**Kick-off memo: 7.5 kW servo motor with holding brake**

Builders of machine tools and transfer lines want a closed AC servo motor for feed axes, some of them vertical. It needs a brake that holds the stopped axis when power goes, and an encoder that knows its position at switch-on. We plan 5,000 a year.

**Ratings**
- 7.5 kW: 48 N m at 1,500 rpm, 119 N m peak, 3,000 rpm top speed. It has to run smoothly at low speed.
- Existing amplifier: 200 V three-phase, 55 A continuous, 130 A peak.
- Brake: holds 73 N m; released by 24 V DC, which may sag by 10 %.
- Encoder: at least 20 bits a turn, and turns counted with the power off.

**What it mates with**
- Machine face for a 180 mm square flange: spigot 114.3 h7, 3.2 mm high; four M12 screws on a 200 mm circle.
- Coupling hubs bored for a 42 h6 shaft, 110 mm long, with a 12 mm keyway; they are drawn on by an M16 thread. Hubs up to 95 mm across must run clear when pushed home.
- Three existing cables and no others: power (MIL-DTL-5015 size 32-17, three phases and earth), brake (two pins) and encoder (ten pins: 5 V, RS-485 pair, battery pair, shield).

**Loads**
- At the shaft's tip: 1,760 N radial and 590 N axial.

**Size and mass**
- Only what stands on top may leave the 180 mm square.
- At most 350 mm behind the mounting face, and 170 mm above the shaft's axis with dust caps on.
- Under 40 kg, and ready for a hoist.

**Environment**
- Coolant spray and chips, IP67, continuous duty in air at 40 °C.

Processes and suppliers are open.

**Design reasoning**

## What the axis asks for

7.5 kW at 1,500 rpm (157 rad/s) is 48 N m. The tip load matters as much. With the bearings centred 22.5 and 265 mm behind the mounting face, 1,760 N at the tip, 113 mm in front of it, puts 1,760 × 135.5 / 242.5 = 980 N on the rear bearing and 2,740 N on the front one. The three cables have no contacts for a fan, so the motor must cool through its skin.

## 48 N m inside a 180 mm square

A standard four-pole 7.5 kW induction motor has its axis 132 mm above its feet; here there are 90. Permanent magnets are the way in. The stack is 125 mm long with a 106 mm bore. At the mid-gap radius of 52.65 mm, 48 N m means a shear of 48 / (2π × 0.05265² × 0.125) = 22 kPa, reasonable for a closed motor.

Twelve teeth with one coil each face ten poles. A distributed winding would span a pole, 39 mm at mid-slot, with end turns crossing each other. A coil round one 15 mm tooth stands only 13 mm out of the stack.

Each coil has 21 turns of two 1.5 mm wires. A phase has two parallel branches, so 50 A gives 25 / 3.53 = 7.1 A/mm².

Twelve teeth and ten poles cog 60 times a turn, every 6°. The magnets therefore lie in two rows 3° apart, which sets the rows' main cogging against each other.

## Winding through a 3.5 mm slot mouth

Two 1.5 mm wires nearly fill the slot mouth, so a nozzle can't pass. Twelve loose tooth segments would solve that, but would all have to be aligned again. Instead the yoke is parted behind every slot and left joined at eleven 0.5 mm hinges. The bonded stack opens into a straight row, is wound, and is rolled shut. Both laminations are M400-50A, stamped in progressive dies: 1.25 million of each a year.

## Frame and castings

The frame is one section over its whole length, so it is sawn from 6063-T6 extrusion and bored. Its rails hold the end screws and the eyebolts. The front end is 7 % of the motor's mass, centred 21 mm behind the mounting face; rotor and wound frame are 70 %, at 109 mm; brake and rear end are 23 %, at 240 mm. The centre of mass is therefore at 0.07 × 21 + 0.70 × 109 + 0.23 × 240 = 133 mm. Eyebolts about the frame's own middle, at 104 mm, would let the motor hang tail-down, so they stand at 108 and 158 mm, one on each side. The stator is shrunk in 0.28 mm tight. Cold, that puts a nominal 0.28 / 158 × 70,000 = 124 MPa in the 5 mm wall. At 100 K warmer the aluminium gives up 0.18 mm and 0.10 remains.

Flange, rear housing and encoder cover carry pockets, fins and boxes that would be slow to mill. At 5,000 a year they are die-cast in A380, with draft and 0.5 mm of stock on machined faces. The rear housing has thirteen fins a side.

The oil seal's boss lies 2 mm behind the shaft's shoulder, in a dish about 107 mm across. A 95 mm hub clears both.

## Shaft and bearings

The shaft is 399 mm long from tip to encoder stub, and our lathe takes 300. So a C45 tail is shrunk 40 mm into the main shaft and locked by an 8 mm cross pin; all seats are then ground in one setting. At the mouth of the joint the 28 mm pin bends under 980 N × 80 mm: 36 MPa, the highest nominal bending stress outside the pinned joint. The circlip groove in front of the front bearing sees 29 MPa. A notch factor of 4 makes them 144 and 116 MPa; C45 of this size endures some 200.

The front 6309 locates the rotor and is clamped by a retainer. With a catalogue rating of about 53 kN, radial load alone gives (53 / 2.74)³ million turns, some 80,000 h at 1,500 rpm. If the 590 N axial load and 200 N of spring preload count in full, the equivalent load is 0.56 × 2,740 + 2 × 790 = 3,110 N, and about 55,000 h remain. The rear 6206 floats against a wave washer, so the shaft can grow. Both sit in steel liners, bored after they are pressed into their castings.

## A brake round the rear bearing

Behind the rear bearing, the brake would shed dust beside the encoder. Ahead of it, the bearing's boss nests 12 mm deep in the brake body, which saves that length.

Eight springs, each compressed 5 mm at 55 N/mm, press with 2,200 N on both faces of a phenolic disc at a mean radius of 61 mm. At a friction of 0.4 that holds 2 × 0.4 × 2,200 × 0.061 = 107 N m. The disc slides on a hobbed hub. Spacers, disc and pressure plate together set the 0.2 mm gap.

## Current in, signals out

Four 4 mm copper prongs are soldered to the power receptacle on the bench and plug in as one. At 55 A a phase prong carries 4.4 A/mm². Three enter sockets on the phase rings; the fourth enters an earth stud and engages 1.5 mm earlier. A moulded body holds the three and guides the plug.

The brake's leads have a keyed plug and a loop, so the lid can be held aside while plugging in. The encoder harness runs round the inside of its cover for the same reason.

The encoder is bought: 23 bits, battery-backed turn counter, own bearings. A spring tether holds its body, so shaft growth doesn't disturb its reading. A ring-shaped board round it talks to the amplifier.

## Keeping coolant out

O-rings seal both frame ends, flat gaskets the cover, boxes and receptacles, and bonded washers the twelve screws whose holes lead inside. Their rubber is FKM, since the seats may pass 100 °C.

## Assembly and service

The wound stator drops into the hot frame and is potted. The rotor, carrying front bearing and flange, stands on its drive end while the frame is lowered over it. The balance plates stand 0.2 mm proud of the magnet band and keep it off the teeth. The brake goes onto its hub in plain view, then rear bearing, rear housing, encoder and receptacles. Encoder and board can be reached by taking off four cover screws.

## Check against the brief

- **Rated torque:** estimated 51 N m at 50 A with warm magnets, but 47 at the thermal limit. Missed there by 1 N m unless more of the 55 A is used, which adds heat. To be tested.
- **Peak torque:** estimated 119 N m at 130 A warm, 114 at the thermal limit. Missed when fully hot; warm, there is no margin. Whether the magnets' thin edges withstand 130 A hot is to be worked out.
- **3,000 rpm:** the motor induces about 194 V there, which leaves little voltage to drive current. Torque at top speed is to be worked out from the winding's inductance and tested; more would take fewer turns, which cost torque per ampere.
- **Smooth running:** to be tested.
- **Brake, 73 N m:** met while friction stays above about 0.29 with a worn lining; missed below that. Release at 21.6 V, with an estimated 3,250 N of pull when hot, is to be tested.
- **Encoder:** met, 23 bits and a turn counter.
- **Mounting face, shaft end, cables:** face met, spigot 114.3 h7 × 3.2 mm and four 13.5 mm holes for M12 on 200 mm; shaft end met, 42 h6 × 110 mm, 12 mm key, M16; power cable met, 32-17. The buyer must confirm that the two- and ten-pin plugs fit our CM10 receptacles. Hub clearance: met, 6 mm around the hub and 2 mm behind it.
- **Shaft loads:** met in bending outside the pinned joint and in bearing fatigue life; the grease's life in the hot bearings is to be tested. Fatigue at the tail's cross hole is to be worked out, then tested.
- **Size:** met. Nothing but the top fittings leaves the 180 mm square; 311 mm behind the face; 153 mm above the axis, over the power cap.
- **Mass:** met, 35 kg. **Hoist:** met; the midpoint of the two M8 eyebolts, (108 + 158) / 2 = 133 mm behind the face, lies over the centre of mass, so the motor hangs level. By DIN 580 each carries 95 kg at up to 45°.
- **IP67:** to be tested. The cover's gasket is squeezed least midway between its screws; if it leaks there, the brim needs more of them.
- **40 °C duty:** to be tested. The winding is estimated at 140 to 153 °C, within 2 K of the class F slot liners' limit and too hot for the PET ring spacers, which need a class F sheet. The encoder is estimated at about its 115 °C limit, and needs a cooler seat or a higher rating. No sensor watches the winding; the amplifier must guard it by current.
- **5,000 a year:** dies, moulds and extrusions suit it, but the pace of winding 60,000 coils and potting 5,000 stators isn't shown; cycle times are to be worked out.

## What comes next

The model below has none of these changes yet, and all three hold up its release.

1. **Brake:** a vertical axis could fall on someone. Test the lining's friction hot, worn and dusty; if it can drop to 0.29, fit stronger springs, which leave less gap for wear and must still release at 21.6 V when hot.
2. **Winding:** add a thermistor, read by the encoder board, to stop the amplifier before the winding burns. A dust-tight way for its lead past the brake and through the rear housing, and how the amplifier takes the signal, are to be worked out.
3. **Torque when hot:** a stack of 125 × 119 / 114 = 130.5 mm would by estimate only just cure both misses, but induce 203 V at 3,000 rpm and stretch the main shaft from 298 to 303.5 mm, too long for our lathe. Will the buyer take 47 and 114 N m, or less speed?

design.py (build123d, millimetres) builds the pieces and their assembly, and ends with product, the parts list, where each made piece names the folder of its shop programs. Its other words: bodies: what moves as one, the first standing still; joins: how the copies of a body hold; joints: a tree, each at 0 in the pose drawn; after: joints that move first; stops: copies that meet at the end of a range; springs: their two ends; cables: drawn only; order: each copy with the way it comes from, and how far; show: about six seconds of the product at work; stands: false if it is held, hung or bolted down; mounted: what a wall, door or bench holds; in_place: wound, tied or threaded where it sits; carries: the load of its use; yearly: how many are made in a year; spec: the ratings, loads, sizes and flows of such a product; drives: what moves each axis; tools: tool points with their payload. Part 1 of 3:

FILE: design.py
"""AC servo motor: 180 mm flange, 7.5 kW, 48 N m at 1500 rpm, with holding brake and serial encoder.

Pieces are drawn about the motor's axis: z runs back from the mounting face, y is up, x points to the near side.
A name that ends in _AT is such a z.
"""

import functools
import math

from build123d import *


# Mounting face: 180 mm servo flange, spigot 114.3 h7, four M12 bolts on a 200 circle
FLANGE, FLANGE_ACROSS, FLANGE_T, CORNER_BLEND = 180, 227, 18, 20
MOUNT_PCD, MOUNT_HOLE = 200, 13.5
SPIGOT_D, SPIGOT_H = 114.3, 3.2
AXIS_HEIGHT = FLANGE / 2
POCKET_RIM, FACE_POCKET_DEPTH, WEB_T, RIB_T = 5, 13.5, 4.5, 4  # ribbed pockets in the mounting face
NOTCH_DEPTH, CORNER_EDGE = 11, 4

# Castings
STOCK, CAST_R = 0.5, 1  # on machined faces; in corners
DRAFT_LONG, DRAFT, DRAFT_SHORT = 0.7, 2, 3
LEAD_IN = 0.5
EDGE_BREAK = 0.3  # on the cut edges of flange, frame and rear housing that a hand meets; not drawn

# Frame
FRAME_AT, HOUSING_AT, FRAME_D = 21, 181, 168
RAIL_X, RAIL_W, LEDGE_X, LEDGE_Y, RAIL_CORNER = 44, 18, 33.5, 82.5, 0.6
BOLT_Y, BOLT_D, BOLT_THREAD = 81, 8, 19
FRAME_BORE, REGISTER_D, REGISTER_L, LIP_D, LIP_L = 155, 157, 6, 163, 6
CORD, GROOVE_W, GROOVE_DEPTH = 1.5, 2, 1.15  # O-rings
DOWEL_D, DOWEL_L, DOWEL_IN, DOWEL_HOLE = 4, 10, 6, 4.3  # the dowels only clock the brackets
REGISTER_PLAY = 0.08  # on a diameter
SHRINK_END_AT, RELIEF_D, RELIEF_RAMP = 161, 158.4, 0.3  # the stator's shrink seat ends 20 short of the lip, which so grows by less than its play
EYE_AT = ((RAIL_X, 108), (-RAIL_X, 158))  # their midpoint lies over the centre of mass
EYE_D, EYE_THREAD, EYE_TAPPED = 8, 13, 15
LABEL_AT, LABEL_L, LABEL_W, LABEL_T, LABEL_CORNER = 82, 39, 26, 0.3, 2

# Rear housing
CONE_AT, BACK_AT, BARREL_END_D, BACK_D = 244, 275, 166.4, 151
FLOOR_AT, ROOM_D, ROOM_MID_D, FLOOR_D = 268, 160.5, 159, 144
LUG_L, PAD_L, WEB_W, WEB_Y, FLUTE_R = 13.5, 4.5, 63, 88, 10
LUG_CORE = (47.5, 71.5)
FIN_COUNT, FIN_PITCH, FIN_T, FIN_TIP_D, FIN_OVER, SHORT_FINS = 13, 7.5, 3.4, 163, 3.5, 4
INNER_RIB_X, TOP_RIB_Y, TOP_RIB_T = 21.5, 87.5, 4.5
FOOT_END_AT, FOOT_T, FOOT_CORNER = 270, 6, 2.5
FOOT_X = (48, -28.5)  # the far foot clears the housing screw
BOX_W, BOX_SEAT_Y, BOX_Y, BOX_AT, BOX_END_AT, BOX_WALL = 59, 86, 120, 183, 242, 3.5
POWER_AT = (BOX_AT + BOX_END_AT) / 2
BRAKE_BOX_W, BRAKE_BOX_Y, BRAKE_BOX_END_AT, BRAKE_PLUG_X = 49, 100, 270, 10
LID_W, LID_L, LID_T, LID_SCREW_X = 48, 26, 1.9, -18
LID_AT = BRAKE_BOX_END_AT - LID_L / 2
LID_WELL = (42, 21)  # room under the lid
EARTH_PAD, EARTH_D = 12, 5  # earth stud on a bare, milled pad under the power box
LAND_D = 7.4  # bare lands round the box's screws bond housing, box and receptacle, and set the gaskets' squeeze

# Encoder cover
END_AT, CUP_D, COVER_WALL, BRIM_D, BRIM_H = 311, 78, 2.5, 133, 6.3
COVER_SCREW_R, COVER_SCREW_ANGLE = 60, 37
TOWER_W, TOWER_Y, TOWER_END_AT, ENCODER_PLUG_AT = 24, 49, 305, 294
GASKET_T, GASKET_SQUEEZE = 1, 0.2
COVER_GASKET_T, COVER_SQUEEZE = 2, 0.5  # 60 Shore A, squeezed so far at the screws; it follows the brim's bow between them
SEAL_WASHER, SEAL_WASHER_T = {4: (4.5, 7), 5: (5.7, 9)}, 1  # under each screw whose hole leads inside
SEAT = GASKET_T - GASKET_SQUEEZE
COVER_AT, BOX_H = BACK_AT + COVER_GASKET_T - COVER_SQUEEZE, BOX_Y - BOX_SEAT_Y - SEAT

# Receptacles: MIL-DTL-5015 shell 32 for power, 15 mm shells for brake and encoder
POWER_FLANGE, POWER_FLANGE_T, POWER_HOLES, POWER_SHELL, POWER_SHELL_H = 57.2, 3.2, 44.45, 50.8, 20
POWER_PINS, POWER_CUPS, POWER_INSERT, CUP_OUTSIDE, CUP_DEPTH = 17, 18, 47, 6.6, 6
HALF_PINS = POWER_PINS / 2
EARTH_X, EARTH_AT = HALF_PINS, POWER_AT + HALF_PINS
SMALL_FLANGE, SMALL_FLANGE_T, SMALL_HOLES, SMALL_SHELL, SMALL_SHELL_H = 21, 2, 16, 14.4, 9.5
SMALL_WELL, SMALL_CUPS = 13, 8
POWER_CAP_H, POWER_CAP_WALL, SMALL_CAP_H, SMALL_CAP_WALL = 27.5, 1.6, 12, 1.2

# Bearings 6309 and 6206 in steel liners, and oil seal 45 x 62 x 7
FRONT_BEARING, FRONT_BEARING_AT, FRONT_LINER_D, FRONT_HUB_D = (45, 100, 25), 10, 106, 117
REAR_BEARING, REAR_BEARING_AT, REAR_LINER_D, REAR_HUB_D = (30, 62, 16), 257, 68, 78
REAR_HUB_AT = REAR_BEARING_AT - 1  # the rear bearing floats
SEAL, SEAL_AT, DISH_AT = (45, 62, 7), -1, 4.5  # seal and boss lie 2 behind the shaft's shoulder, clear of a hub up to 105 across
RETAINER_AT, RETAINER_T, RETAINER_BORE, RETAINER_PCD = FRONT_BEARING_AT + FRONT_BEARING[2], 4.76, 88, 127
FRONT_HUB_AT = RETAINER_AT - 0.2  # the front bearing stands proud, so that the retainer clamps it
RETAINER_HEAD_AT, RETAINER_SINK, RETAINER_BOSS = 15.5, 10, 11
CAP_T, CAP_D, CAP_BORE = 1.9, 102, 40  # the bore clears the lugs of the turning circlip
FRONT_FIT, REAR_FIT = 0.12, 0.1  # the liners stay tight in hot castings
SEAT_PLAY, LINER_STOCK = 0.02, 0.25  # each liner is pressed in with this stock, and bored to H7 in its casting

# Stator: a chain of twelve hinged teeth
STATOR_D, STATOR_BORE, STACK_AT, LAMINATION_T, LAMINATIONS = 158, 106, 55, 0.5, 250
STATOR_FIT = 0.28  # shrunk in at 160 C; a hot frame gives up 0.18 of it
STACK_L = LAMINATION_T * LAMINATIONS
STACK_END_AT = STACK_AT + STACK_L
TEETH, TOOTH_W, TIP_X, YOKE_X, SLOT_MOUTH, SLOT_CORNER = 12, 15, 55, 70, 3.5, 0.5
PEG_X, PEG_D, GRIP_NOTCH = 73, 3, 3
HINGE_R, HINGE_SLOT, JOINT_KEY, CUT_W = 78.35, (3.2, 0.5), (75, 3, 1), 0.02  # a sheared joint has no gap; it is drawn this wide
LINER_T, LINER_CUFF, LINER_LAP, LINER_GAP = 0.25, 2.5, 5, 0.12
SADDLE_H, END_TURN_H, CHEEK_H, CHEEK_T = 4.5, 13, 13.5, 1.6
PIN_X, PIN_Y, PIN_D, PIN_L, PIN_FOOT, PIN_BOSS_H = 72.4, 8, 2, 24, 3, 8.5
BUS_T, BUS_R, BUS_TAB, SPACER_T, SPACER_R = 1.52, (55.5, 62.5), 6.8, 1, (54.5, 63.5)
BUS_AT = [STACK_END_AT + CHEEK_H + SPACER_T + k * (SPACER_T + BUS_T) for k in range(5)]  # links, star, V, U, W
PHASE_TEETH, PHASE_TURN, STAR_TEETH = (0, 7), (240, 0, 120), (1, 2, 5, 6, 9, 10)
RESIN_AT, RESIN_END_AT, RESIN_BORE, RESIN_LEAD_IN = 41, 210, 106.2, 0.8

# Power plug: copper prongs on the receptacle's pins enter three sockets in the stator's resin and one on the earth stud
PRONG_D, PRONG_BEND, PRONG_IN, SIDE_REACH, SIDE_SLANT = 4, 6, 8, 10.5, 60
SOCKET_D, SOCKET_L, SOCKET_DEPTH, SOCKET_SLOT, SOCKET_Y = 7, 13, 9, 3, (78.5, 75.5, 75.5)
EARTH_SOCKET, EARTH_STUD_L, EARTH_PRONG_IN = (8, 11), 6, 9.5  # earth meets first and parts last
PLUG_Y, PLUG_T, PLUG_PLAY, PLUG_TUBE = 87, 2, 0.3, (7, 7)

# Rotor: ten poles in two rows, offset by half a cogging period
POLES, CORE_FLAT, MAGNET_W, MAGNET_T, MAGNET_EDGE, RIDGE_H, SKEW = 10, 47.5, 26, 4.5, 1.8, 1, 3
CORE_BORE, CORE_TAB, CORE_HOLE, CORE_HOLE_R, BAND_T = 50, (8, 2.5), 5, 36, 0.3
PLATE_D, PLATE_T = 105, 3.42  # the plates stand 0.2 over the band, and keep it off the teeth as the rotor goes in

# Shaft: end 42 h6 x 110 with ISO 773 key and DIN 332 M16 centre hole
SHAFT_D, SHAFT_OUT, SHAFT_USABLE = 42, 113, 110
KEY, KEY_DEPTH, KEY_AT, END_THREAD = (12, 8, 90), 5, -108, (16, 32)  # on the far side
COLLAR_D, CORE_SEAT_END_AT, NECK_D, STUB_AT, STUB_D, STUB_END_AT = 56, 185, 44, 277, 8, 286
TAIL_PIN_D, TAIL_PIN_L, TAIL_BORE_L = 28, 40, 42  # the lathe takes 300, so the rear end is a tail shaft, shrunk in and pinned before the seats are ground
CROSS_PIN, CROSS_PIN_AT, VENT_D, VENT_AT = (8, 45), 165, 2, 144

# Spring-applied brake, 24 V, 73 N m
BRAKE_AT, BRAKE_D, BRAKE_BORE, BRAKE_GAP, BRAKE_CONE_AT, BRAKE_BACK_D = 231, 154, 54, 0.2, 246, 140
COIL_R, COIL_DEPTH, COIL_WASHER_T, BRAKE_RECESS_AT = (50, 66), 27, 0.5, 252
BRAKE_LEAD_X, BRAKE_LEAD_AT, BRAKE_HEADER_Y, BRAKE_HEADER_SINK = -7, 253, 67.5, 11
SPRINGS, SPRING_R, SPRING_D, SPRING_WIRE, SPRING_COILS, SPRING_FREE, POCKET_D, POCKET_DEPTH = 8, 37, 10.4, 2, 5, 23.2, 11, 18
PRESSURE_T, DISC_T, DISC_D, BACKING_T, BACKING_D, PLATE_BORE = 7.75, 7, 132, 4.6, 157, 62
PRESSURE_AT = BRAKE_AT - BRAKE_GAP - PRESSURE_T
DISC_AT = PRESSURE_AT - DISC_T
POST_R, POST_D, BRAKE_SCREW_PCD, BRAKE_THREAD = 71.5, 9, 89, 9
HUB_AT, HUB_L, HUB_BORE, HUB_MODULE, HUB_TEETH, HUB_BACKLASH, HUB_LEAD_IN = 196, 30, 38, 2, 28, 0.2, 3
HUB_KEY, HUB_KEY_DEPTH = (10, 8, 28), 5

# Encoder with its own bearings, hollow shaft 8 and spring tether, and the board round it
ENCODER_AT, ENCODER_D, ENCODER_L, ENCODER_SHAFT = 278, 38, 29, (12, 15)
TETHER_R, TETHER_W, TETHER_T, TETHER_POST_L = 25.5, 8, 0.3, 6
STANDOFF_R, STANDOFF_D, STANDOFF_L = 28, 4.2, 14
BOARD_AT, BOARD_D, BOARD_HOLE, BOARD_SCREW_HOLE, BOARD_T, HEADER_R = BACK_AT + STANDOFF_L, 70, 41, 3.2, 1.6, 27.5

# Tap drills, clearance holes, pitches and head sizes (diameter, height, key)
PITCH = {2.5: 0.45, 3: 0.5, 4: 0.7, 5: 0.8, 8: 1.25, 16: 2}
TAP_DRILL = {2.5: 2.05, 3: 2.5, 4: 3.3, 5: 4.2, 8: 6.8, 16: 14}
CLEAR = {2.5: 2.9, 3: 3.4, 4: 4.5, 5: 5.5, 8: 9}
CAP_HEAD = {4: (7, 4, 3), 5: (8.5, 5, 4), 8: (13, 8, 6)}
BUTTON_HEAD = {5: (9.5, 2.75, 3)}
PAN_HEAD = {2.5: (5, 2.1), 3: (5.6, 2.4), 4: (8, 3.1)}
SUNK_HEAD = {5: (11.2, 3.1, 3)}
FOOT = (Align.CENTER, Align.CENTER, Align.MIN)
HEAD = (Align.CENTER, Align.CENTER, Align.MAX)


def tan(degrees):
    return math.tan(math.radians(degrees))


def polar(r, degrees):
    return r * math.cos(math.radians(degrees)), r * math.sin(math.radians(degrees))


def turned(point, degrees):
    c, s = polar(1, degrees)
    return point[0] * c - point[1] * s, point[0] * s + point[1] * c


def circle_of(r, count, start=0):
    return [polar(r, start + 360 * k / count) for k in range(count)]


def corners(x, y):
    return [(x, y), (-x, y), (-x, -y), (x, -y)]


# Hole patterns
REAR_BOLTS = [turned((RAIL_X, BOLT_Y), 90 * k) for k in range(4)]
FRONT_BOLTS = [turned((-RAIL_X, BOLT_Y), 90 * k) for k in range(4)]
FRONT_DOWEL, REAR_DOWEL = REAR_BOLTS[2], FRONT_BOLTS[1]
MOUNT_HOLES = circle_of(MOUNT_PCD / 2, 4, 45)
RETAINER_SCREWS = circle_of(RETAINER_PCD / 2, 4, 45)
BRAKE_SCREWS = circle_of(BRAKE_SCREW_PCD / 2, 6)
COVER_SCREWS = corners(*polar(COVER_SCREW_R, 90 - COVER_SCREW_ANGLE))
POSTS = circle_of(POST_R, 6)
POCKETS = circle_of(SPRING_R, SPRINGS)
STANDOFFS = circle_of(STANDOFF_R, 3, 30)
TETHER_POSTS = circle_of(TETHER_R, 2, 120)
POWER_SCREWS = corners(POWER_HOLES / 2, POWER_HOLES / 2)
SMALL_SCREWS = corners(SMALL_HOLES / 2, SMALL_HOLES / 2)
BRAKE_PLUG_SCREWS = [(x + BRAKE_PLUG_X, y) for x, y in SMALL_SCREWS]
LID_SCREWS = [(LID_SCREW_X, side * SMALL_HOLES / 2) for side in (1, -1)]


def rounded_outline(points):
    """A face from corners (x, y) or (x, y, radius)."""
    with BuildSketch() as outline:
        Polygon(*[p[:2] for p in points], align=None)
        for radius in {p[2] for p in points if len(p) > 2}:
            fillet([v for v in outline.vertices() if any(p[2:] == (radius,) and math.dist(p[:2], (v.X, v.Y)) < 1e-4 for p in points)], radius)
    return outline.sketch


def section(points):
    """Half section of corners (r, z) or (r, z, radius), to be revolved about the axis."""
    with BuildSketch(Plane.XZ) as half:
        add(rounded_outline(points))
    return half.sketch


def on_top(y, z, x=0):
    """A plane that faces up; its y runs toward the shaft's end."""
    return Plane(origin=(x, y, z), x_dir=(1, 0, 0), z_dir=(0, 1, 0))


def drill_depth(d, thread):
    return thread + 3 * PITCH[d]


@functools.cache
def tapped(d, thread):
    """A blind tapped hole that runs down from z = 0."""
    r, core, depth = d / 2, TAP_DRILL[d] / 2, drill_depth(d, thread)
    with BuildPart() as hole:
        revolve(section([(0, 0), (r, 0), (r, -thread), (core, -thread), (core, -depth), (0, -depth - core * tan(20))]), Axis.Z)
    return hole.part


def block(x, y0, y1, w, z0, z1, lean):
    """A drafted block that stands on z0: w wide about x, from y0 to y1."""
    with BuildPart() as solid:
        with BuildSketch(Plane.XY.offset(z0)):
            with Locations((x, (y0 + y1) / 2)):
                Rectangle(w, abs(y1 - y0))
        extrude(amount=z1 - z0, taper=lean)
    return solid.part


def cored(d, z0, z1):
    """The tapered pin that a die sets from z0 to z1 where a hole is drilled afterwards."""
    r = d / 2 - 0.2
    with BuildPart() as pin:
        revolve(section([(0, z0), (r, z0), (r - math.sqrt(abs(z1 - z0)) / 5.8, z1), (0, z1)]), Axis.Z)
    return pin.part


def sharp_corners(sketch):
    """The vertices at which two edges don't run smoothly into each other."""
    def is_sharp(vertex):
        a, b = [edge % k for edge in sketch.edges() for k in (0, 1) if (edge @ k - Vector(vertex)).length < 1e-4]
        return a.cross(b).length > 0.01
    return sketch.vertices().filter_by(is_sharp)


# ---------------------------------------------------------------- housing

SEAL_END_AT = SEAL_AT + SEAL[2]
FRONT_GROOVE_AT, REAR_GROOVE_AT = FRAME_AT + 1.5, HOUSING_AT + 1.5
NOSE_AT, SEAL_WEB_AT, DISH_R = -SPIGOT_H - STOCK, FRONT_BEARING_AT - STOCK - 1, 53.5
BOSS_MIDDLE_AT = (RETAINER_HEAD_AT + FRONT_HUB_AT) / 2


def flange_outline(inset=0):
    with BuildSketch() as outline:
        Rectangle(FLANGE - 2 * inset, FLANGE - 2 * inset)
        Circle(FLANGE_ACROSS / 2 - inset, mode=Mode.INTERSECT)
        fillet(outline.vertices(), CORNER_BLEND - inset)
    return outline.sketch


def flange_pockets():
    """Between the spigot, the rim, the ribs and the bosses."""
    inner, reach, face = SPIGOT_D / 2 + 1, RAIL_W / 2, Plane.XY.offset(-STOCK)
    with BuildSketch() as pockets:
        add(flange_outline(POCKET_RIM))
        Circle(inner, mode=Mode.SUBTRACT)
        with PolarLocations(0, 4, 0, 180):
            Rectangle(2 * FLANGE, RIB_T, mode=Mode.SUBTRACT)
        with PolarLocations(MOUNT_PCD / 2 + reach, 4, 45):
            SlotCenterToCenter(2 * reach, MOUNT_HOLE + 6, mode=Mode.SUBTRACT)
        with PolarLocations(RETAINER_PCD / 2 - reach, 4, 45):
            SlotCenterToCenter(2 * reach, RETAINER_SINK + RIB_T, mode=Mode.SUBTRACT)
        with PolarLocations(0, 4):
            with Locations((-RAIL_X, BOLT_Y + reach)):
                SlotCenterToCenter(2 * reach, RAIL_W + 6, rotation=90, mode=Mode.SUBTRACT)
        fillet(sharp_corners(pockets), 2.5)
    solids = []
    for outline in pockets.faces():
        with BuildPart() as pocket:
            extrude(face * outline, amount=FACE_POCKET_DEPTH + STOCK)
            draft(pocket.faces() - pocket.faces().filter_by(face), face, 2.6)
            fillet(pocket.edges().group_by(Axis.Z)[-1], 1)
        solids.append(pocket.part)
    return solids


@functools.cache
def flange_front_cores():
    """What the front half of the die hollows out."""
    face, seal_r, reach = -STOCK, SEAL[1] / 2 - STOCK, RAIL_W / 2
    with BuildPart() as cores:
        add(flange_pockets())
        # dish round the seal's sunken boss
        with BuildPart() as dish:
            revolve(section([(0, NOSE_AT), (DISH_R, NOSE_AT), (DISH_R - 0.8, DISH_AT, CAST_R), (37, DISH_AT, CAST_R), (36.2, SEAL_AT), (0, SEAL_AT)]), Axis.Z)
            with PolarLocations(0, 8):
                add(block(0, 34, 55, RIB_T, DISH_AT + 0.5, SEAL_AT + 1, DRAFT_SHORT), mode=Mode.SUBTRACT)
        # seal's bore, the screw holes, and the notches for the housing screws
        revolve(section([(0, SEAL_AT), (seal_r, SEAL_AT), (seal_r - 0.5, SEAL_END_AT - STOCK), (28.5, SEAL_END_AT - STOCK), (28.3, SEAL_WEB_AT), (0, SEAL_WEB_AT)]), Axis.Z)
        with Locations(*MOUNT_HOLES):
            add(cored(MOUNT_HOLE, face, FLANGE_T))
        with Locations(*RETAINER_SCREWS):
            add(cored(RETAINER_SINK, face, RETAINER_HEAD_AT - STOCK))
            add(cored(CLEAR[5], RETAINER_HEAD_AT - STOCK, BOSS_MIDDLE_AT))
        with BuildSketch(Plane.XY.offset(face)):
            with PolarLocations(0, 4):
                with Locations((-RAIL_X, BOLT_Y + reach)):
                    SlotCenterToCenter(2 * reach, RAIL_W, rotation=90)
        extrude(amount=NOTCH_DEPTH - face, taper=DRAFT_SHORT)
        with Locations(*FRONT_BOLTS):
            add(cored(CLEAR[BOLT_D], NOTCH_DEPTH, FRAME_AT + STOCK))
    return cores.part


@functools.cache
def flange_casting():
    face, hub_r, wall_r, liner_r, corner = -STOCK, FRONT_HUB_D / 2, REGISTER_D / 2 - 4.5, FRONT_LINER_D / 2 - STOCK, FLANGE_ACROSS / 2 + 0.1
    rim, web, hub_end, shoulder = FRAME_AT + REGISTER_L, FACE_POCKET_DEPTH + WEB_T, FRONT_HUB_AT + STOCK, FRONT_BEARING_AT - STOCK
    with BuildPart() as collar:
        revolve(section([(0, face), (FLANGE, face), (FLANGE, FLANGE_T), (FRAME_D / 2 + 0.2, FLANGE_T), (FRAME_D / 2, FRAME_AT + STOCK), (0, FRAME_AT + STOCK)]), Axis.Z)
        with PolarLocations(0, 4):
            for x in (RAIL_X, -RAIL_X):
                add(block(x, 55, AXIS_HEIGHT + 8, RAIL_W + 0.3, FLANGE_T, FRAME_AT + STOCK, DRAFT_SHORT))
        fillet([e for e in collar.edges().filter_by_position(Axis.Z, FLANGE_T, FLANGE_T) if e.length < FLANGE], 2)
    with BuildPart() as casting:
        extrude(Plane.XY.offset(face) * flange_outline(), amount=FRAME_AT + 2 * STOCK, taper=1.2)
        add(collar.part, mode=Mode.INTERSECT)
        # the back edge of each corner is rounded
        revolve(section([(0, face), (corner, face), (corner, FLANGE_T, CORNER_EDGE), (corner - 6, FLANGE_T), (corner - 6, rim), (0, rim)]), Axis.Z, mode=Mode.INTERSECT)
        # spigot, and the register that enters the frame
        revolve(section([(0, NOSE_AT), (SPIGOT_D / 2 + STOCK, NOSE_AT), (SPIGOT_D / 2 + STOCK + 0.2, face), (0, face)]), Axis.Z)
        revolve(section([(0, FRAME_AT), (REGISTER_D / 2 + STOCK + 0.3, FRAME_AT), (REGISTER_D / 2 + STOCK, rim), (0, rim)]), Axis.Z)
        revolve(section([(0, web), (wall_r - 0.6, web, CAST_R), (wall_r, rim), (0, rim)]), Axis.Z, mode=Mode.SUBTRACT)
        # bearing hub; the bosses of the retainer's screws are tied to it and to the register
        revolve(section([(0, web - 1), (hub_r + 2.5, web - 1), (hub_r + 2.5, web), (hub_r + 0.7, web, CAST_R), (hub_r, hub_end), (0, hub_end)]), Axis.Z)
        with BuildSketch(Plane.XY.offset(hub_end)):
            with PolarLocations(RETAINER_PCD / 2 - 5, 4, 45):
                SlotCenterToCenter(10, RETAINER_BOSS)
        extrude(amount=web - hub_end, taper=-DRAFT)
        with PolarLocations(0, 4, 45):
            add(block(0, RETAINER_PCD / 2, wall_r + 1.5, RIB_T + 3, web, rim - 1, DRAFT_SHORT))
        revolve(section([(0, SEAL_WEB_AT), (43, SEAL_WEB_AT, CAST_R), (43.5, shoulder + 1), (liner_r - 0.9, shoulder + 1), (liner_r, hub_end), (0, hub_end)]), Axis.Z, mode=Mode.SUBTRACT)
        with Locations(*RETAINER_SCREWS):
            add(cored(CLEAR[5], hub_end, BOSS_MIDDLE_AT + 1.5), mode=Mode.SUBTRACT)
        add(flange_front_cores(), mode=Mode.SUBTRACT)
    return casting.part


def make_flange():
    far, rim, register = FLANGE_ACROSS, FRAME_AT + REGISTER_L, (REGISTER_D - REGISTER_PLAY) / 2
    spigot, seal, liner, groove = SPIGOT_D / 2 - 0.01, SEAL[1] / 2, FRONT_LINER_D / 2, REGISTER_D / 2 - GROOVE_DEPTH
    with BuildPart() as flange:
        add(flange_casting())
        # mounting face and spigot
        revolve(section([(0, -6), (far, -6), (far, 0), (spigot, 0), (spigot, LEAD_IN - SPIGOT_H), (spigot - LEAD_IN, -SPIGOT_H), (0, -SPIGOT_H)]), Axis.Z, mode=Mode.SUBTRACT)
        # joint face, register and O-ring groove
        revolve(section([(far, FRAME_AT), (register, FRAME_AT), (register, FRONT_GROOVE_AT), (groove, FRONT_GROOVE_AT), (groove, FRONT_GROOVE_AT + GROOVE_W),
                         (register, FRONT_GROOVE_AT + GROOVE_W), (register, rim - LEAD_IN), (register - 2 * LEAD_IN, rim + LEAD_IN), (far, rim + LEAD_IN)]), Axis.Z, mode=Mode.SUBTRACT)
        # seal seat, liner seat and the hub's face
        revolve(section([(0, SEAL_AT), (seal + LEAD_IN, SEAL_AT), (seal, SEAL_AT + LEAD_IN), (seal, SEAL_END_AT), (0, SEAL_END_AT)]), Axis.Z, mode=Mode.SUBTRACT)
        revolve(section([(0, FRONT_BEARING_AT), (liner, FRONT_BEARING_AT), (liner, FRONT_HUB_AT - LEAD_IN), (liner + LEAD_IN, FRONT_HUB_AT), (far, FRONT_HUB_AT),
                         (far, FRONT_HUB_AT + 2), (0, FRONT_HUB_AT + 2)]), Axis.Z, mode=Mode.SUBTRACT)
        with Locations(*MOUNT_HOLES):
            Cylinder(MOUNT_HOLE / 2, FRAME_AT, align=FOOT, mode=Mode.SUBTRACT)
        with Locations(*FRONT_BOLTS):
            Cylinder(CLEAR[BOLT_D] / 2, FRAME_AT, align=FOOT, mode=Mode.SUBTRACT)
        with Locations(*RETAINER_SCREWS):
            Cylinder(RETAINER_SINK / 2, RETAINER_HEAD_AT, align=FOOT, mode=Mode.SUBTRACT)
            Cylinder(CLEAR[5] / 2, FRONT_HUB_AT, align=FOOT, mode=Mode.SUBTRACT)
        with Locations((*FRONT_DOWEL, FRAME_AT)):
            Cylinder(DOWEL_HOLE / 2, DOWEL_L - DOWEL_IN + 1, align=HEAD, mode=Mode.SUBTRACT)
    return flange.part


def frame_outline():
    """The barrel with its rails and ledges."""
    with BuildSketch() as outline:
        Circle(FRAME_D / 2)
        with PolarLocations(0, 4):
            with Locations((RAIL_X, AXIS_HEIGHT / 2), (-RAIL_X, AXIS_HEIGHT / 2)):
                Rectangle(RAIL_W, AXIS_HEIGHT)
            with Locations((LEDGE_X + 2, LEDGE_Y / 2), (-LEDGE_X - 2, LEDGE_Y / 2)):
                Rectangle(4, LEDGE_Y)
    return outline.sketch


@functools.cache
def frame_profile():
    """The extruded section."""
    with BuildSketch() as profile:
        add(frame_outline())
        fillet(profile.vertices(), RAIL_CORNER)
        Circle(FRAME_BORE / 2, mode=Mode.SUBTRACT)
    return profile.sketch


def make_frame():
    end, lip, groove = HOUSING_AT + LIP_L, (LIP_D - REGISTER_PLAY) / 2, LIP_D / 2 - GROOVE_DEPTH
    register, seat, relief = REGISTER_D / 2, STATOR_D / 2, RELIEF_D / 2
    with BuildPart() as frame:
        extrude(Plane.XY.offset(FRAME_AT) * frame_profile(), amount=end - FRAME_AT)
        # register for the flange, seat for the stator with its relief, and the lip with its O-ring groove
        revolve(section([(0, FRAME_AT), (register + LEAD_IN, FRAME_AT), (register, FRAME_AT + 1), (register, FRAME_AT + REGISTER_L + 1), (0, FRAME_AT + REGISTER_L + 1)]), Axis.Z, mode=Mode.SUBTRACT)
        revolve(section([(0, STACK_AT), (seat, STACK_AT), (seat, SHRINK_END_AT - RELIEF_RAMP), (relief, SHRINK_END_AT), (relief, end - LEAD_IN), (relief + LEAD_IN, end), (0, end)]), Axis.Z, mode=Mode.SUBTRACT)
        revolve(section([(FLANGE, HOUSING_AT), (lip, HOUSING_AT), (lip, REAR_GROOVE_AT), (groove, REAR_GROOVE_AT), (groove, REAR_GROOVE_AT + GROOVE_W),
                         (lip, REAR_GROOVE_AT + GROOVE_W), (lip, end - LEAD_IN), (lip - LEAD_IN, end), (FLANGE, end)]), Axis.Z, mode=Mode.SUBTRACT)
        with Locations(*[Location((x, y, FRAME_AT), (180, 0, 0)) for x, y in FRONT_BOLTS], *[(x, y, HOUSING_AT) for x, y in REAR_BOLTS]):
            add(tapped(BOLT_D, BOLT_THREAD), mode=Mode.SUBTRACT)
        with Locations(*[on_top(AXIS_HEIGHT, z, x) for x, z in EYE_AT]):
            add(tapped(EYE_D, EYE_TAPPED), mode=Mode.SUBTRACT)
        with Locations(Location((*FRONT_DOWEL, FRAME_AT), (180, 0, 0)), (*REAR_DOWEL, HOUSING_AT)):
            Cylinder(DOWEL_D / 2 - 0.01, DOWEL_IN + 1, align=HEAD, mode=Mode.SUBTRACT)
    return frame.part


PARTING_AT = HOUSING_AT - STOCK


@functools.cache
def housing_room():
    """The hollow that the main core forms, with the bearing hub standing in it."""
    floor, hub_r, bore, hub_at = FLOOR_AT - STOCK, REAR_HUB_D / 2 + STOCK, REAR_LINER_D / 2 - STOCK, REAR_HUB_AT - STOCK
    mouth, step = LIP_D / 2 - STOCK, HOUSING_AT + LIP_L
    with BuildPart() as room:
        revolve(section([(0, PARTING_AT), (mouth, PARTING_AT), (mouth - 0.4, step), (ROOM_D / 2, step + 1), (ROOM_MID_D / 2, CONE_AT), (FLOOR_D / 2, floor, CAST_R),
                         (hub_r + 0.6, floor, CAST_R), (hub_r, hub_at), (bore, hub_at), (bore - 0.8, BACK_AT + STOCK), (0, BACK_AT + STOCK)]), Axis.Z)
    return room.part


def lug_cores():
    """Pins that take the mass out of the lugs' roots."""
    with BuildPart() as pins:
        with PolarLocations(0, 4):
            with Locations(LUG_CORE):
                add(cored(5, PARTING_AT, HOUSING_AT + LUG_L - 4))
    return pins.part


def power_well(inset=0):
    """Seen from above: the box's hollow, with a boss in each corner."""
    boss, side = BOX_W - POWER_HOLES + 8 + 2 * inset, BOX_W - 2 * BOX_WALL - 2 * inset
    with BuildSketch() as well:
        Rectangle(side, side)
        with Locations(*corners(BOX_W / 2, BOX_W / 2)):
            RectangleRounded(boss, boss, 4 + inset, mode=Mode.SUBTRACT)
        fillet(sharp_corners(well), 2.5 - inset)
    return well.sketch


def power_box_profile():
    """The extruded section."""
    with BuildSketch() as profile:
        RectangleRounded(BOX_W, BOX_W, 2)
        add(power_well(), mode=Mode.SUBTRACT)
    return profile.sketch


def make_power_box():
    with BuildPart() as box:
        extrude(power_box_profile(), amount=BOX_H)
        with Locations(*[(x, y, -SEAT) for x, y in POWER_SCREWS]):
            Cylinder(LAND_D / 2, BOX_H + 2 * SEAT, align=FOOT)
            Cylinder(CLEAR[4] / 2, BOX_H + 2 * SEAT, align=FOOT, mode=Mode.SUBTRACT)
    return box.part


def lid_well():
    """Seen from above: the brake box's hollow, with a boss for each screw."""
    with BuildSketch() as well:
        Rectangle(*LID_WELL)
        for x, y in LID_SCREWS + BRAKE_PLUG_SCREWS:
            outward = math.copysign(3, x) if abs(x) > SMALL_HOLES else 0
            with Locations((x + outward, y + math.copysign(3, y))):
                RectangleRounded(5.2 + 2 * abs(outward), 11.2, 2.5, mode=Mode.SUBTRACT)
        fillet(sharp_corners(well), 1.8)
    return well.sketch


@functools.cache
def housing_wells():
    """What a slide forms from above: the power box's seat, the opening in it, and the hollow of the brake box."""
    seat, top, low = BOX_SEAT_Y + STOCK, BRAKE_BOX_Y + 1, 70
    with BuildPart() as wells:
        extrude(on_top(seat, POWER_AT) * power_well(), amount=low - seat, taper=DRAFT_SHORT)
        with BuildSketch(on_top(seat, (EARTH_AT + BOX_END_AT) / 2, EARTH_X)):
            SlotCenterToCenter(BOX_END_AT - EARTH_AT, EARTH_PAD, rotation=90)
        extrude(amount=low - seat, taper=-DRAFT_SHORT, mode=Mode.SUBTRACT)
        with Locations(on_top(0, POWER_AT)):
            with Locations(*POWER_SCREWS):
                add(cored(TAP_DRILL[4], seat, seat - 6.5))
        extrude(on_top(top, LID_AT) * lid_well(), amount=low - top, taper=DRAFT)
        with BuildSketch(on_top(seat, BOX_END_AT + 0.4)):
            Rectangle(WEB_W + 1, BOX_END_AT + 0.4 - PARTING_AT + 2, align=(Align.CENTER, Align.MIN))
        extrude(amount=top + 20 - seat, taper=-2.5)
    return wells.part


@functools.cache
def housing_outside():
    r, back = FRAME_D / 2, BACK_AT
    with BuildPart() as fins:
        with BuildSketch(Plane.XY.offset(CONE_AT - 2)):
            with GridLocations(0, FIN_PITCH, 1, FIN_COUNT):
                Rectangle(FLANGE, FIN_T)
        extrude(amount=back + FIN_OVER - CONE_AT + 2, taper=0.9)
        revolve(section([(BRIM_D / 2 + 1, CONE_AT - 2), (BARREL_END_D / 2 - 0.2, CONE_AT - 2), (FIN_TIP_D / 2, back + FIN_OVER - 1), (FIN_TIP_D / 2 - 1, back + FIN_OVER),
                         (BRIM_D / 2 + 2.5, back + FIN_OVER)]), Axis.Z, mode=Mode.INTERSECT)
        with Locations((0, ((FIN_COUNT - 1) / 2 - SHORT_FINS + 0.5) * FIN_PITCH, back - 0.5)):
            Box(FLANGE, FLANGE, 2 * FIN_OVER, align=(Align.CENTER, Align.MIN, Align.MIN), mode=Mode.SUBTRACT)
    with BuildPart() as brake_box:
        add(block(0, 60, BRAKE_BOX_Y + 1, BRAKE_BOX_W, BOX_END_AT - 1, BRAKE_BOX_END_AT, 1))
        fillet(brake_box.faces().sort_by(Axis.Z)[-1].edges().sort_by(Axis.X)[::3], 2)
    with BuildPart() as outside:
        revolve(section([(0, PARTING_AT), (r, PARTING_AT), (BARREL_END_D / 2, CONE_AT), (BACK_D / 2, back), (BRIM_D / 2 + 1, back), (BRIM_D / 2 + 0.5, back + STOCK), (0, back + STOCK)]), Axis.Z)
        fillet(outside.edges().filter_by_position(Axis.Z, back, back).sort_by(SortBy.LENGTH)[-1], 1.5)
        # flute that lets the key reach the screw beside the power box
        with Locations((*REAR_BOLTS[0], HOUSING_AT + LUG_L - 1)):
            Cone(FLUTE_R, FLUTE_R + 1, back - HOUSING_AT - LUG_L, align=FOOT, mode=Mode.SUBTRACT)
        # screw lugs, pads over the other rails, and the webs between them
        with PolarLocations(0, 4):
            add(block(RAIL_X, 55, AXIS_HEIGHT, RAIL_W, PARTING_AT, HOUSING_AT + LUG_L, 1.5))
            add(block(-RAIL_X, 55, AXIS_HEIGHT, RAIL_W, PARTING_AT, HOUSING_AT + PAD_L, DRAFT_SHORT))
        with PolarLocations(0, 3, 90, 270):
            add(block(0, 60, WEB_Y, WEB_W, PARTING_AT, HOUSING_AT + PAD_L - STOCK, DRAFT_SHORT))
        # seat of the power box, the brake box behind it, their ribs, and the feet
        add(block(0, 60, TOP_RIB_Y, WEB_W, PARTING_AT, BOX_END_AT + 1, DRAFT_LONG))
        add(brake_box.part)
        for side in (1, -1):
            add(block(side * (WEB_W - TOP_RIB_T) / 2, 60, TOP_RIB_Y, TOP_RIB_T, PARTING_AT, back - 1, DRAFT_LONG))
            add(block(side * INNER_RIB_X, 60, BOX_SEAT_Y, TOP_RIB_T - 1, BRAKE_BOX_END_AT - 4, back - 0.5, DRAFT))
        for x in FOOT_X:
            foot = block(x, -55, 0.2 - AXIS_HEIGHT, FOOT_T, PARTING_AT, FOOT_END_AT, DRAFT_LONG)
            add(foot.fillet(FOOT_CORNER, [foot.faces().sort_by(Axis.Z)[-1].edges().sort_by(Axis.Y)[0]]))
        add(fins.part)
        with Locations(*REAR_BOLTS):
            add(cored(CLEAR[BOLT_D], HOUSING_AT + LUG_L, PARTING_AT), mode=Mode.SUBTRACT)
    return outside.part


@functools.cache
def housing_casting():
    with BuildPart() as casting:
        add(housing_outside())
        add(housing_room(), mode=Mode.SUBTRACT)
        add(lug_cores(), mode=Mode.SUBTRACT)
        add(housing_wells(), mode=Mode.SUBTRACT)
    return casting.part


BRAKE_SEAT_R, BRAKE_PILOT_D = BRAKE_BACK_D / 2 + 1, REAR_HUB_D - 0.2


def make_rear_housing():
    far, mouth, step = FLANGE, LIP_D / 2, HOUSING_AT + LIP_L + 0.5
    pilot, bore = BRAKE_PILOT_D / 2, REAR_LINER_D / 2
    with BuildPart() as housing:
        add(housing_casting())
        # joint face and counterbore for the frame's lip
        revolve(section([(0, PARTING_AT - 1), (far, PARTING_AT - 1), (far, HOUSING_AT), (mouth + LEAD_IN, HOUSING_AT), (mouth, HOUSING_AT + LEAD_IN), (mouth, step), (0, step)]), Axis.Z, mode=Mode.SUBTRACT)
        # brake seat and pilot, the hub's face and the liner's bore
        revolve(section([(0, REAR_HUB_AT - 2), (BRAKE_SEAT_R, REAR_HUB_AT - 2), (BRAKE_SEAT_R, FLOOR_AT), (pilot, FLOOR_AT), (pilot, REAR_HUB_AT + LEAD_IN), (pilot - LEAD_IN, REAR_HUB_AT),
                         (bore + LEAD_IN, REAR_HUB_AT), (bore, REAR_HUB_AT + LEAD_IN), (bore, BACK_AT), (BRIM_D / 2 + 1.2, BACK_AT), (BRIM_D / 2 + 1.2, BACK_AT + 1), (0, BACK_AT + 1)]), Axis.Z, mode=Mode.SUBTRACT)
        with Locations(*[(x, y, HOUSING_AT + LUG_L) for x, y in REAR_BOLTS]):
            Cylinder(CLEAR[BOLT_D] / 2, LUG_L, align=HEAD, mode=Mode.SUBTRACT)
        with Locations((*REAR_DOWEL, HOUSING_AT)):
            Cylinder(DOWEL_HOLE / 2, PAD_L, align=FOOT, mode=Mode.SUBTRACT)
        with Locations(*[(x, y, BACK_AT) for x, y in BRAKE_SCREWS]):
            Cylinder(CLEAR[5] / 2, BACK_AT - FLOOR_AT, align=HEAD, mode=Mode.SUBTRACT)
        with Locations(*[(x, y, BACK_AT) for x, y in COVER_SCREWS]):
            Cylinder(4 / 2, BACK_AT - FLOOR_AT, align=HEAD, mode=Mode.SUBTRACT)
        # seat of the power box, top of the brake box, and the earth stud
        with Locations(on_top(BOX_SEAT_Y, BOX_END_AT + 0.3)):
            Box(WEB_W + 1, 2 * BOX_W, 1, align=(Align.CENTER, Align.MIN, Align.MIN), mode=Mode.SUBTRACT)
        with Locations(on_top(BOX_SEAT_Y, POWER_AT)):
            with Locations(*POWER_SCREWS):
                Cylinder(4 / 2, 12, align=HEAD, mode=Mode.SUBTRACT)
        with Locations(on_top(BRAKE_BOX_Y, BOX_END_AT + 0.1)):
            Box(BOX_W, BOX_W, 3, align=(Align.CENTER, Align.MAX, Align.MIN), mode=Mode.SUBTRACT)
        with Locations(on_top(BRAKE_BOX_Y, LID_AT)):
            with Locations(*LID_SCREWS, *BRAKE_PLUG_SCREWS):
                add(tapped(2.5, 8), mode=Mode.SUBTRACT)
        with Locations(on_top(BOX_SEAT_Y, EARTH_AT, EARTH_X)):
            Cylinder(EARTH_D / 2, 12, align=HEAD, mode=Mode.SUBTRACT)
    return housing.part


COVER_PARTING_AT = COVER_AT - STOCK
COVER_BOSS_D = 10


@functools.cache
def cover_room():
    face, shelf, roof = COVER_PARTING_AT, COVER_AT + BRIM_H - COVER_WALL + 0.3, END_AT - COVER_WALL
    rim, cup = BRIM_D / 2 - COVER_WALL, CUP_D / 2 - COVER_WALL
    with BuildPart() as room:
        revolve(section([(0, face), (rim, face), (rim - 0.4, shelf, CAST_R), (cup + 0.6, shelf, 2), (cup - 0.3, roof, CAST_R), (0, roof)]), Axis.Z)
        with Locations(*[(x, y, face) for x, y in COVER_SCREWS]):
            Cone(COVER_BOSS_D / 2, COVER_BOSS_D / 2 + 0.4, BRIM_H, align=FOOT, mode=Mode.SUBTRACT)
    return room.part


@functools.cache
def cover_well():
    with BuildPart() as well:
        with Locations(on_top(TOWER_Y + 2, ENCODER_PLUG_AT)):
            Cone(SMALL_WELL / 2 - 0.3, SMALL_WELL / 2 + 0.6, 20, align=HEAD)
    return well.part


@functools.cache
def cover_outside():
    face, brim = COVER_PARTING_AT, COVER_AT + BRIM_H
    with BuildPart() as outside:
        revolve(section([(0, face), (BRIM_D / 2, face), (BRIM_D / 2 - 0.3, brim), (CUP_D / 2 + 0.5, brim), (CUP_D / 2, END_AT), (0, END_AT)]), Axis.Z)
        fillet(outside.edges().filter_by(GeomType.CIRCLE).filter_by_position(Axis.Z, brim, END_AT), 1.2)
        add(block(0, 30, TOWER_Y + 1, TOWER_W, brim - 1, TOWER_END_AT, 1.2))
    return outside.part


@functools.cache
def cover_casting():
    with BuildPart() as casting:
        add(cover_outside())
        add(cover_room(), mode=Mode.SUBTRACT)
        add(cover_well(), mode=Mode.SUBTRACT)
    return casting.part


def make_encoder_cover():
    with BuildPart() as cover:
        add(cover_casting())
        with Locations((0, 0, COVER_AT)):
            Cylinder(BRIM_D, 1, align=HEAD, mode=Mode.SUBTRACT)
            with Locations(*COVER_SCREWS):
                Cylinder(CLEAR[4] / 2, BRIM_H, align=FOOT, mode=Mode.SUBTRACT)
        with Locations(on_top(TOWER_Y, COVER_AT + BRIM_H + 0.1)):
            Box(2 * TOWER_W, 2 * TOWER_W, 2, align=(Align.CENTER, Align.MAX, Align.MIN), mode=Mode.SUBTRACT)
        with Locations(on_top(TOWER_Y, ENCODER_PLUG_AT)):
            with Locations(*SMALL_SCREWS):
                add(tapped(2.5, 6), mode=Mode.SUBTRACT)
    return cover.part


def flat_piece(w, l, r, t, holes):
    """A rounded rectangle of sheet with round holes (diameter, places)."""
    with BuildPart() as piece:
        with BuildSketch():
            RectangleRounded(w, l, r)
            for d, places in holes:
                with Locations(*places):
                    Circle(d / 2, mode=Mode.SUBTRACT)
        extrude(amount=t)
    return piece.part


LID_HOLES = [(SMALL_WELL, [(BRAKE_PLUG_X, 0)]), (CLEAR[2.5], LID_SCREWS + BRAKE_PLUG_SCREWS)]
SMALL_GASKET_HOLES = [(SMALL_WELL, [(0, 0)]), (3, SMALL_SCREWS)]
LID_GASKET_HOLES = [(SMALL_WELL, [(BRAKE_PLUG_X, 0)]), (3, LID_SCREWS + BRAKE_PLUG_SCREWS)]


def make_brake_lid():
    return flat_piece(LID_W, LID_L, 2, LID_T, LID_HOLES)


def dust_cap(shell, height, wall, edge, pip):
    """A soft cap that is pushed over a receptacle's shell."""
    lean = height * tan(0.5)
    r = shell / 2
    with BuildPart() as cap:
        revolve(section([(0, 0), (r + wall, 0), (r + wall - lean, height), (0, height)]), Axis.Z)
        fillet(cap.edges().sort_by(Axis.Z)[-1], edge)
        with BuildPart(mode=Mode.SUBTRACT) as hollow:
            revolve(section([(0, 0), (r, 0), (r - lean, height - wall), (0, height - wall)]), Axis.Z)
            fillet(hollow.edges().sort_by(Axis.Z)[-1], edge - wall)
        if pip:
            with Locations((0, 0, height)):
                Cone(pip, pip / 2, pip * 0.6, align=FOOT)
    return cap.part


def make_power_cap():
    return dust_cap(POWER_SHELL, POWER_CAP_H, POWER_CAP_WALL, 4, 2.5)


def make_small_cap():
    return dust_cap(SMALL_SHELL, SMALL_CAP_H, SMALL_CAP_WALL, 4.5, 0)


def make_rating_plate():
    r = FRAME_D / 2
    sweep_angle = math.degrees(LABEL_W / r)
    with BuildPart() as plate:
        revolve(section([(r, 0), (r + LABEL_T, 0), (r + LABEL_T, LABEL_L), (r, LABEL_L)]).rotate(Axis.Z, 90 - sweep_angle / 2), Axis.Z, sweep_angle)
        fillet([e for e in plate.edges() if e.length < 2 * LABEL_T], LABEL_CORNER)
    return plate.part


def make_power_receptacle():
    """MS3102E32-17P: four size 4 pins with solder cups, which float in a rubber insert, and a key in the conductive shell."""
    top, floor = POWER_FLANGE_T + POWER_SHELL_H, POWER_FLANGE_T + 2
    with BuildPart() as receptacle:
        add(flat_piece(POWER_FLANGE, POWER_FLANGE, 5, POWER_FLANGE_T, [(CLEAR[4], POWER_SCREWS)]))
        revolve(section([(0, -10), (POWER_INSERT / 2, -10), (POWER_INSERT / 2, 1), (POWER_SHELL / 2, 1), (POWER_SHELL / 2, top - 1), (POWER_SHELL / 2 - 1, top), (22.8, top), (22.8, floor), (0, floor)]), Axis.Z)
        with Locations((0, 22, floor)):
            Box(3, 3, POWER_SHELL_H - 4, align=FOOT)
        with GridLocations(POWER_PINS, POWER_PINS, 2, 2):
            with Locations((0, 0, -POWER_CUPS)):
                Cylinder(5.7 / 2, POWER_CUPS + top - 5, align=FOOT)
                Cylinder(CUP_OUTSIDE / 2, POWER_CUPS, align=FOOT)
                Cylinder(PRONG_D / 2 + 0.05, CUP_DEPTH, align=FOOT, mode=Mode.SUBTRACT)
            with Locations((0, 0, top - 5)):
                Cone(5.7 / 2, 1.5, 2, align=FOOT)
    return receptacle.part


def small_receptacle(pins, pin_d):
    top, floor = SMALL_FLANGE_T + SMALL_SHELL_H, SMALL_FLANGE_T + 1
    with BuildPart() as receptacle:
        add(flat_piece(SMALL_FLANGE, SMALL_FLANGE, 2.5, SMALL_FLANGE_T, [(CLEAR[2.5], SMALL_SCREWS)]))
        revolve(section([(0, -5), (6, -5), (6, 1), (SMALL_SHELL / 2, 1), (SMALL_SHELL / 2, top - 1), (SMALL_SHELL / 2 - 1, top), (5.8, top), (5.8, floor), (0, floor)]), Axis.Z)
        with Locations((0, 5.6, floor)):
            Box(1.5, 1.5, SMALL_SHELL_H - 3, align=FOOT)
        with Locations(*[(x, y, -SMALL_CUPS) for x, y in pins]):
            Cylinder(pin_d / 2, SMALL_CUPS + top - 3, align=FOOT)
    return receptacle.part

BRAKE_PINS = circle_of(2.5, 2)


def make_brake_receptacle():
    return small_receptacle(BRAKE_PINS, 1.6)


def make_encoder_receptacle():
    return small_receptacle(circle_of(3.7, 8, 22.5) + circle_of(1.2, 2), 0.8)


def make_eyebolt():
    """DIN 580 M8."""
    eye, wire, rise, collar = 14.2, 4.1, 20, 9.5
    with BuildPart() as eyebolt:
        revolve(section([(0, -EYE_THREAD), (EYE_D / 2 - 0.6, -EYE_THREAD), (EYE_D / 2, 0.6 - EYE_THREAD), (EYE_D / 2, 0), (collar, 0), (collar, 4.5), (collar - 2.5, 7.5), (0, 8.5)]), Axis.Z)
        with Locations(Location((0, 0, rise), (0, 90, 0))):
            Torus(eye, wire)
    return eyebolt.part


def shank(d, length, top=0):
    tip = min(0.12 * d, 0.6)
    return [(0, -length), (d / 2 - tip, -length), (d / 2, tip - length), (d / 2, top)]


def socket_screw(outline, key, top, depth):
    with BuildPart() as screw:
        revolve(outline, Axis.Z)
        with BuildSketch(Plane.XY.offset(top)):
            RegularPolygon(key / 2, 6, major_radius=False)
        extrude(amount=-depth, mode=Mode.SUBTRACT)
    return screw.part


def make_cap_screw(d, length):
    """ISO 4762."""
    head, high, key = CAP_HEAD[d]
    return socket_screw(section([*shank(d, length), (head / 2, 0), (head / 2, 0.9 * high), (0.45 * head, high), (0, high)]), key, high, 0.55 * high)


def make_button_screw(d, length):
    """ISO 7380."""
    head, high, key = BUTTON_HEAD[d]
    with BuildSketch(Plane.XZ) as outline:
        with BuildLine():
            Polyline((0.62 * key, high), (0, high), *shank(d, length), (head / 2, 0), (head / 2, 0.15 * high))
            RadiusArc((0.62 * key, high), (head / 2, 0.15 * high), 0.6 * head)
        make_face()
    return socket_screw(outline.sketch, key, high, 0.6 * high)


def make_sunk_screw(d, length):
    """ISO 10642."""
    head, high, key = SUNK_HEAD[d]
    return socket_screw(section([*shank(d, length, -high), (head / 2, 0), (0, 0)]), key, 0, 0.7 * high)


def make_pan_screw(d, length):
    """ISO 7045."""
    head, high = PAN_HEAD[d]
    with BuildPart() as screw:
        revolve(section([*shank(d, length), (head / 2, 0), (head / 2, high), (0, high)]), Axis.Z)
        fillet(screw.edges().sort_by(Axis.Z)[-1], 0.55 * high)
        with Locations((0, 0, high)):
            with PolarLocations(0, 2, 0, 180):
                Box(0.5 * head, 0.11 * head, 0.6 * high, align=HEAD, mode=Mode.SUBTRACT)
    return screw.part


def ring(inside, outside, height, edge=0):
    """A plain ring that stands on z = 0, by its diameters."""
    with BuildPart() as plain:
        Cylinder(outside / 2, height, align=FOOT)
        Cylinder(inside / 2, height, align=FOOT, mode=Mode.SUBTRACT)
        if edge:
            chamfer(plain.edges().filter_by(GeomType.CIRCLE), edge)
    return plain.part


def plate_with_holes(outside, t, holes):
    """A disc of sheet with round holes (diameter, places)."""
    with BuildPart() as plate:
        with BuildSketch():
            Circle(outside / 2)
            for d, places in holes:
                with Locations(*places):
                    Circle(d / 2, mode=Mode.SUBTRACT)
        extrude(amount=t)
    return plate.part


def turn_all(points, degrees):
    return [(*turned(p, degrees), *p[2:]) for p in points]


def revolved(points):
    with BuildPart() as piece:
        revolve(section(points), Axis.Z)
    return piece.part


def make_power_gasket():
    """A frame that lies round the box's lands."""
    inside = LAND_D + 0.4
    with BuildPart() as gasket:
        with BuildSketch():
            RectangleRounded(BOX_W - 0.4, BOX_W - 0.4, 2)
            RectangleRounded(POWER_HOLES + inside, POWER_HOLES + inside, inside / 2, mode=Mode.SUBTRACT)
        extrude(amount=GASKET_T)
    return gasket.part


def make_small_gasket():
    return flat_piece(SMALL_FLANGE, SMALL_FLANGE, 2.5, GASKET_T, SMALL_GASKET_HOLES)


def make_lid_gasket():
    return flat_piece(LID_W, LID_L, 2, GASKET_T, LID_GASKET_HOLES)


COVER_GASKET_HOLES = [(CAP_D + 2, [(0, 0)]), (CLEAR[4], COVER_SCREWS)]


def make_cover_gasket():
    return plate_with_holes(BRIM_D, COVER_GASKET_T, COVER_GASKET_HOLES)


# ---------------------------------------------------------------- bearings and seals

FRONT_LINER_L, REAR_LINER_L, REAR_LINER_COLLAR = FRONT_HUB_AT - FRONT_BEARING_AT, BACK_AT - REAR_HUB_AT - 0.2, (74, 3)


def make_front_liner():
    """The relief at its foot lets the boring tool run out above the flange's shoulder."""
    bore, out, end = (FRONT_BEARING[1] + SEAT_PLAY) / 2, (FRONT_LINER_D + FRONT_FIT) / 2, FRONT_LINER_L
    return revolved([(bore + 1, 0), (out - LEAD_IN, 0), (out, LEAD_IN), (out, end), (bore + LEAD_IN, end), (bore, end - LEAD_IN), (bore, 1)])


def make_rear_liner():
    """The bearing enters at the collar, and guides the housing over its last 20."""
    bore, out, end = (REAR_BEARING[1] + SEAT_PLAY) / 2, (REAR_LINER_D + REAR_FIT) / 2, REAR_LINER_L
    collar, t = REAR_LINER_COLLAR[0] / 2, REAR_LINER_COLLAR[1]
    return revolved([(bore + 1, -t), (collar, -t), (collar, 0), (out, 0), (out, end - LEAD_IN), (out - LEAD_IN, end), (bore + 1, end), (bore, end - 1), (bore, 2 - t)])


RETAINER_D = RETAINER_PCD + 14


def make_bearing_retainer():
    return plate_with_holes(RETAINER_D, RETAINER_T, [(RETAINER_BORE, [(0, 0)]), (5, RETAINER_SCREWS)])


CAP_HOLES = [(CAP_BORE, [(0, 0)]), (CLEAR[5], BRAKE_SCREWS), (STANDOFF_D, STANDOFFS + TETHER_POSTS)]


def make_bearing_cap():
    return plate_with_holes(CAP_D, CAP_T, CAP_HOLES)


def raceway(r, width):
    """The groove that the balls run in."""
    return [(r, 0.3 * width), (r - 1, 0.4 * width), (r - 1, 0.6 * width), (r, 0.7 * width)]


def make_inner_ring(bore, outside, width):
    r0, r1 = bore / 2, (bore + 0.3 * (outside - bore)) / 2
    return revolved([(r0, 0.6), (r0 + 0.6, 0), (r1 - 0.6, 0), (r1, 0.6), *raceway(r1, width), (r1, width - 0.6), (r1 - 0.6, width), (r0 + 0.6, width), (r0, width - 0.6)])


def make_outer_ring(bore, outside, width):
    """With balls, cage and both seals."""
    r0, r1, r2 = (bore + 0.3 * (outside - bore)) / 2 + 0.05, (bore + 0.75 * (outside - bore)) / 2, outside / 2
    return revolved([(r0, 0.8), (r1, 0.8), (r1, 0), (r2 - 0.6, 0), (r2, 0.6), (r2, width - 0.6), (r2 - 0.6, width), (r1, width), (r1, width - 0.8), (r0, width - 0.8),
                     *raceway(r0, width)[::-1]])


def make_oil_seal():
    """DIN 3760 AS; the lip is drawn into the shaft."""
    lip, out, width = SEAL[0] / 2 - 0.15, SEAL[1] / 2 + 0.02, SEAL[2]
    return revolved([(out - 0.5, width), (out, width - 0.5), (out, 0), (out - 2, 0), (out - 2, width - 2), (lip + 3, width - 2), (lip + 3, 1), (lip + 1, 1), (lip, 2), (lip, 2.4), (lip + 1.2, 4), (lip + 1.2, width)])


def make_o_ring(groove):
    with BuildPart() as o_ring:
        Torus((groove + CORD) / 2, CORD / 2)
    return o_ring.part


# DIN 471 by shaft diameter: groove diameter, groove width, thickness, width of the ring
CIRCLIP = {45: (42.5, 1.85, 1.75, 4.7), 38: (36, 1.85, 1.75, 4.2), 30: (28.6, 1.6, 1.5, 3.5)}


def make_circlip(d):
    groove, _, t, width = CIRCLIP[d]
    lugs = [polar(groove / 2 + 0.7 * width, 90 + side * 11) for side in (1, -1)]
    with BuildPart() as clip:
        with BuildSketch():
            with Locations((0, -0.2 * width)):
                Circle(groove / 2 + 0.8 * width)
            with Locations(*lugs):
                Circle(0.6 * width)
                Circle(1, mode=Mode.SUBTRACT)
            Circle(groove / 2, mode=Mode.SUBTRACT)
            with Locations((0, groove / 2)):
                Rectangle(2.5, 4 * width, mode=Mode.SUBTRACT)
        extrude(amount=t)
    return clip.part


WAVE_AT, WAVE_T = REAR_BEARING_AT + REAR_BEARING[2], 0.9


def make_wave_washer():
    """Three waves, 4 high when free."""
    inside, outside, t, rise = 27.2, 30.5, WAVE_T, BACK_AT - WAVE_AT - WAVE_T
    with BuildPart() as washer:
        for wave in range(3):
            heights = [0, 0, 0.25, 0.75, 1, 1, 1, 0.75, 0.25, 0, 0]
            loft([section([(inside, h * rise), (outside, h * rise), (outside, h * rise + t), (inside, h * rise + t)]).rotate(Axis.Z, 120 * wave + 12 * k) for k, h in enumerate(heights)], ruled=True)
    return washer.part


def make_sealing_washer(d):
    """A steel ring with a rubber lip bonded into it."""
    return ring(*SEAL_WASHER[d], SEAL_WASHER_T)


def plain_pin(d, length, edge):
    with BuildPart() as pin:
        Cylinder(d / 2, length, align=FOOT)
        chamfer(pin.edges().filter_by(GeomType.CIRCLE), edge)
    return pin.part


def make_dowel():
    return plain_pin(DOWEL_D, DOWEL_L, 0.4)


def make_cross_pin():
    return plain_pin(*CROSS_PIN, 0.8)


# ---------------------------------------------------------------- stator

SLOT_PITCH = 360 / TEETH
TOOTH_ANGLES = [k * SLOT_PITCH for k in range(TEETH)]
JOINT_ANGLES = [angle + SLOT_PITCH / 2 for angle in TOOTH_ANGLES]
MIDDLE_AT = STACK_AT + STACK_L / 2
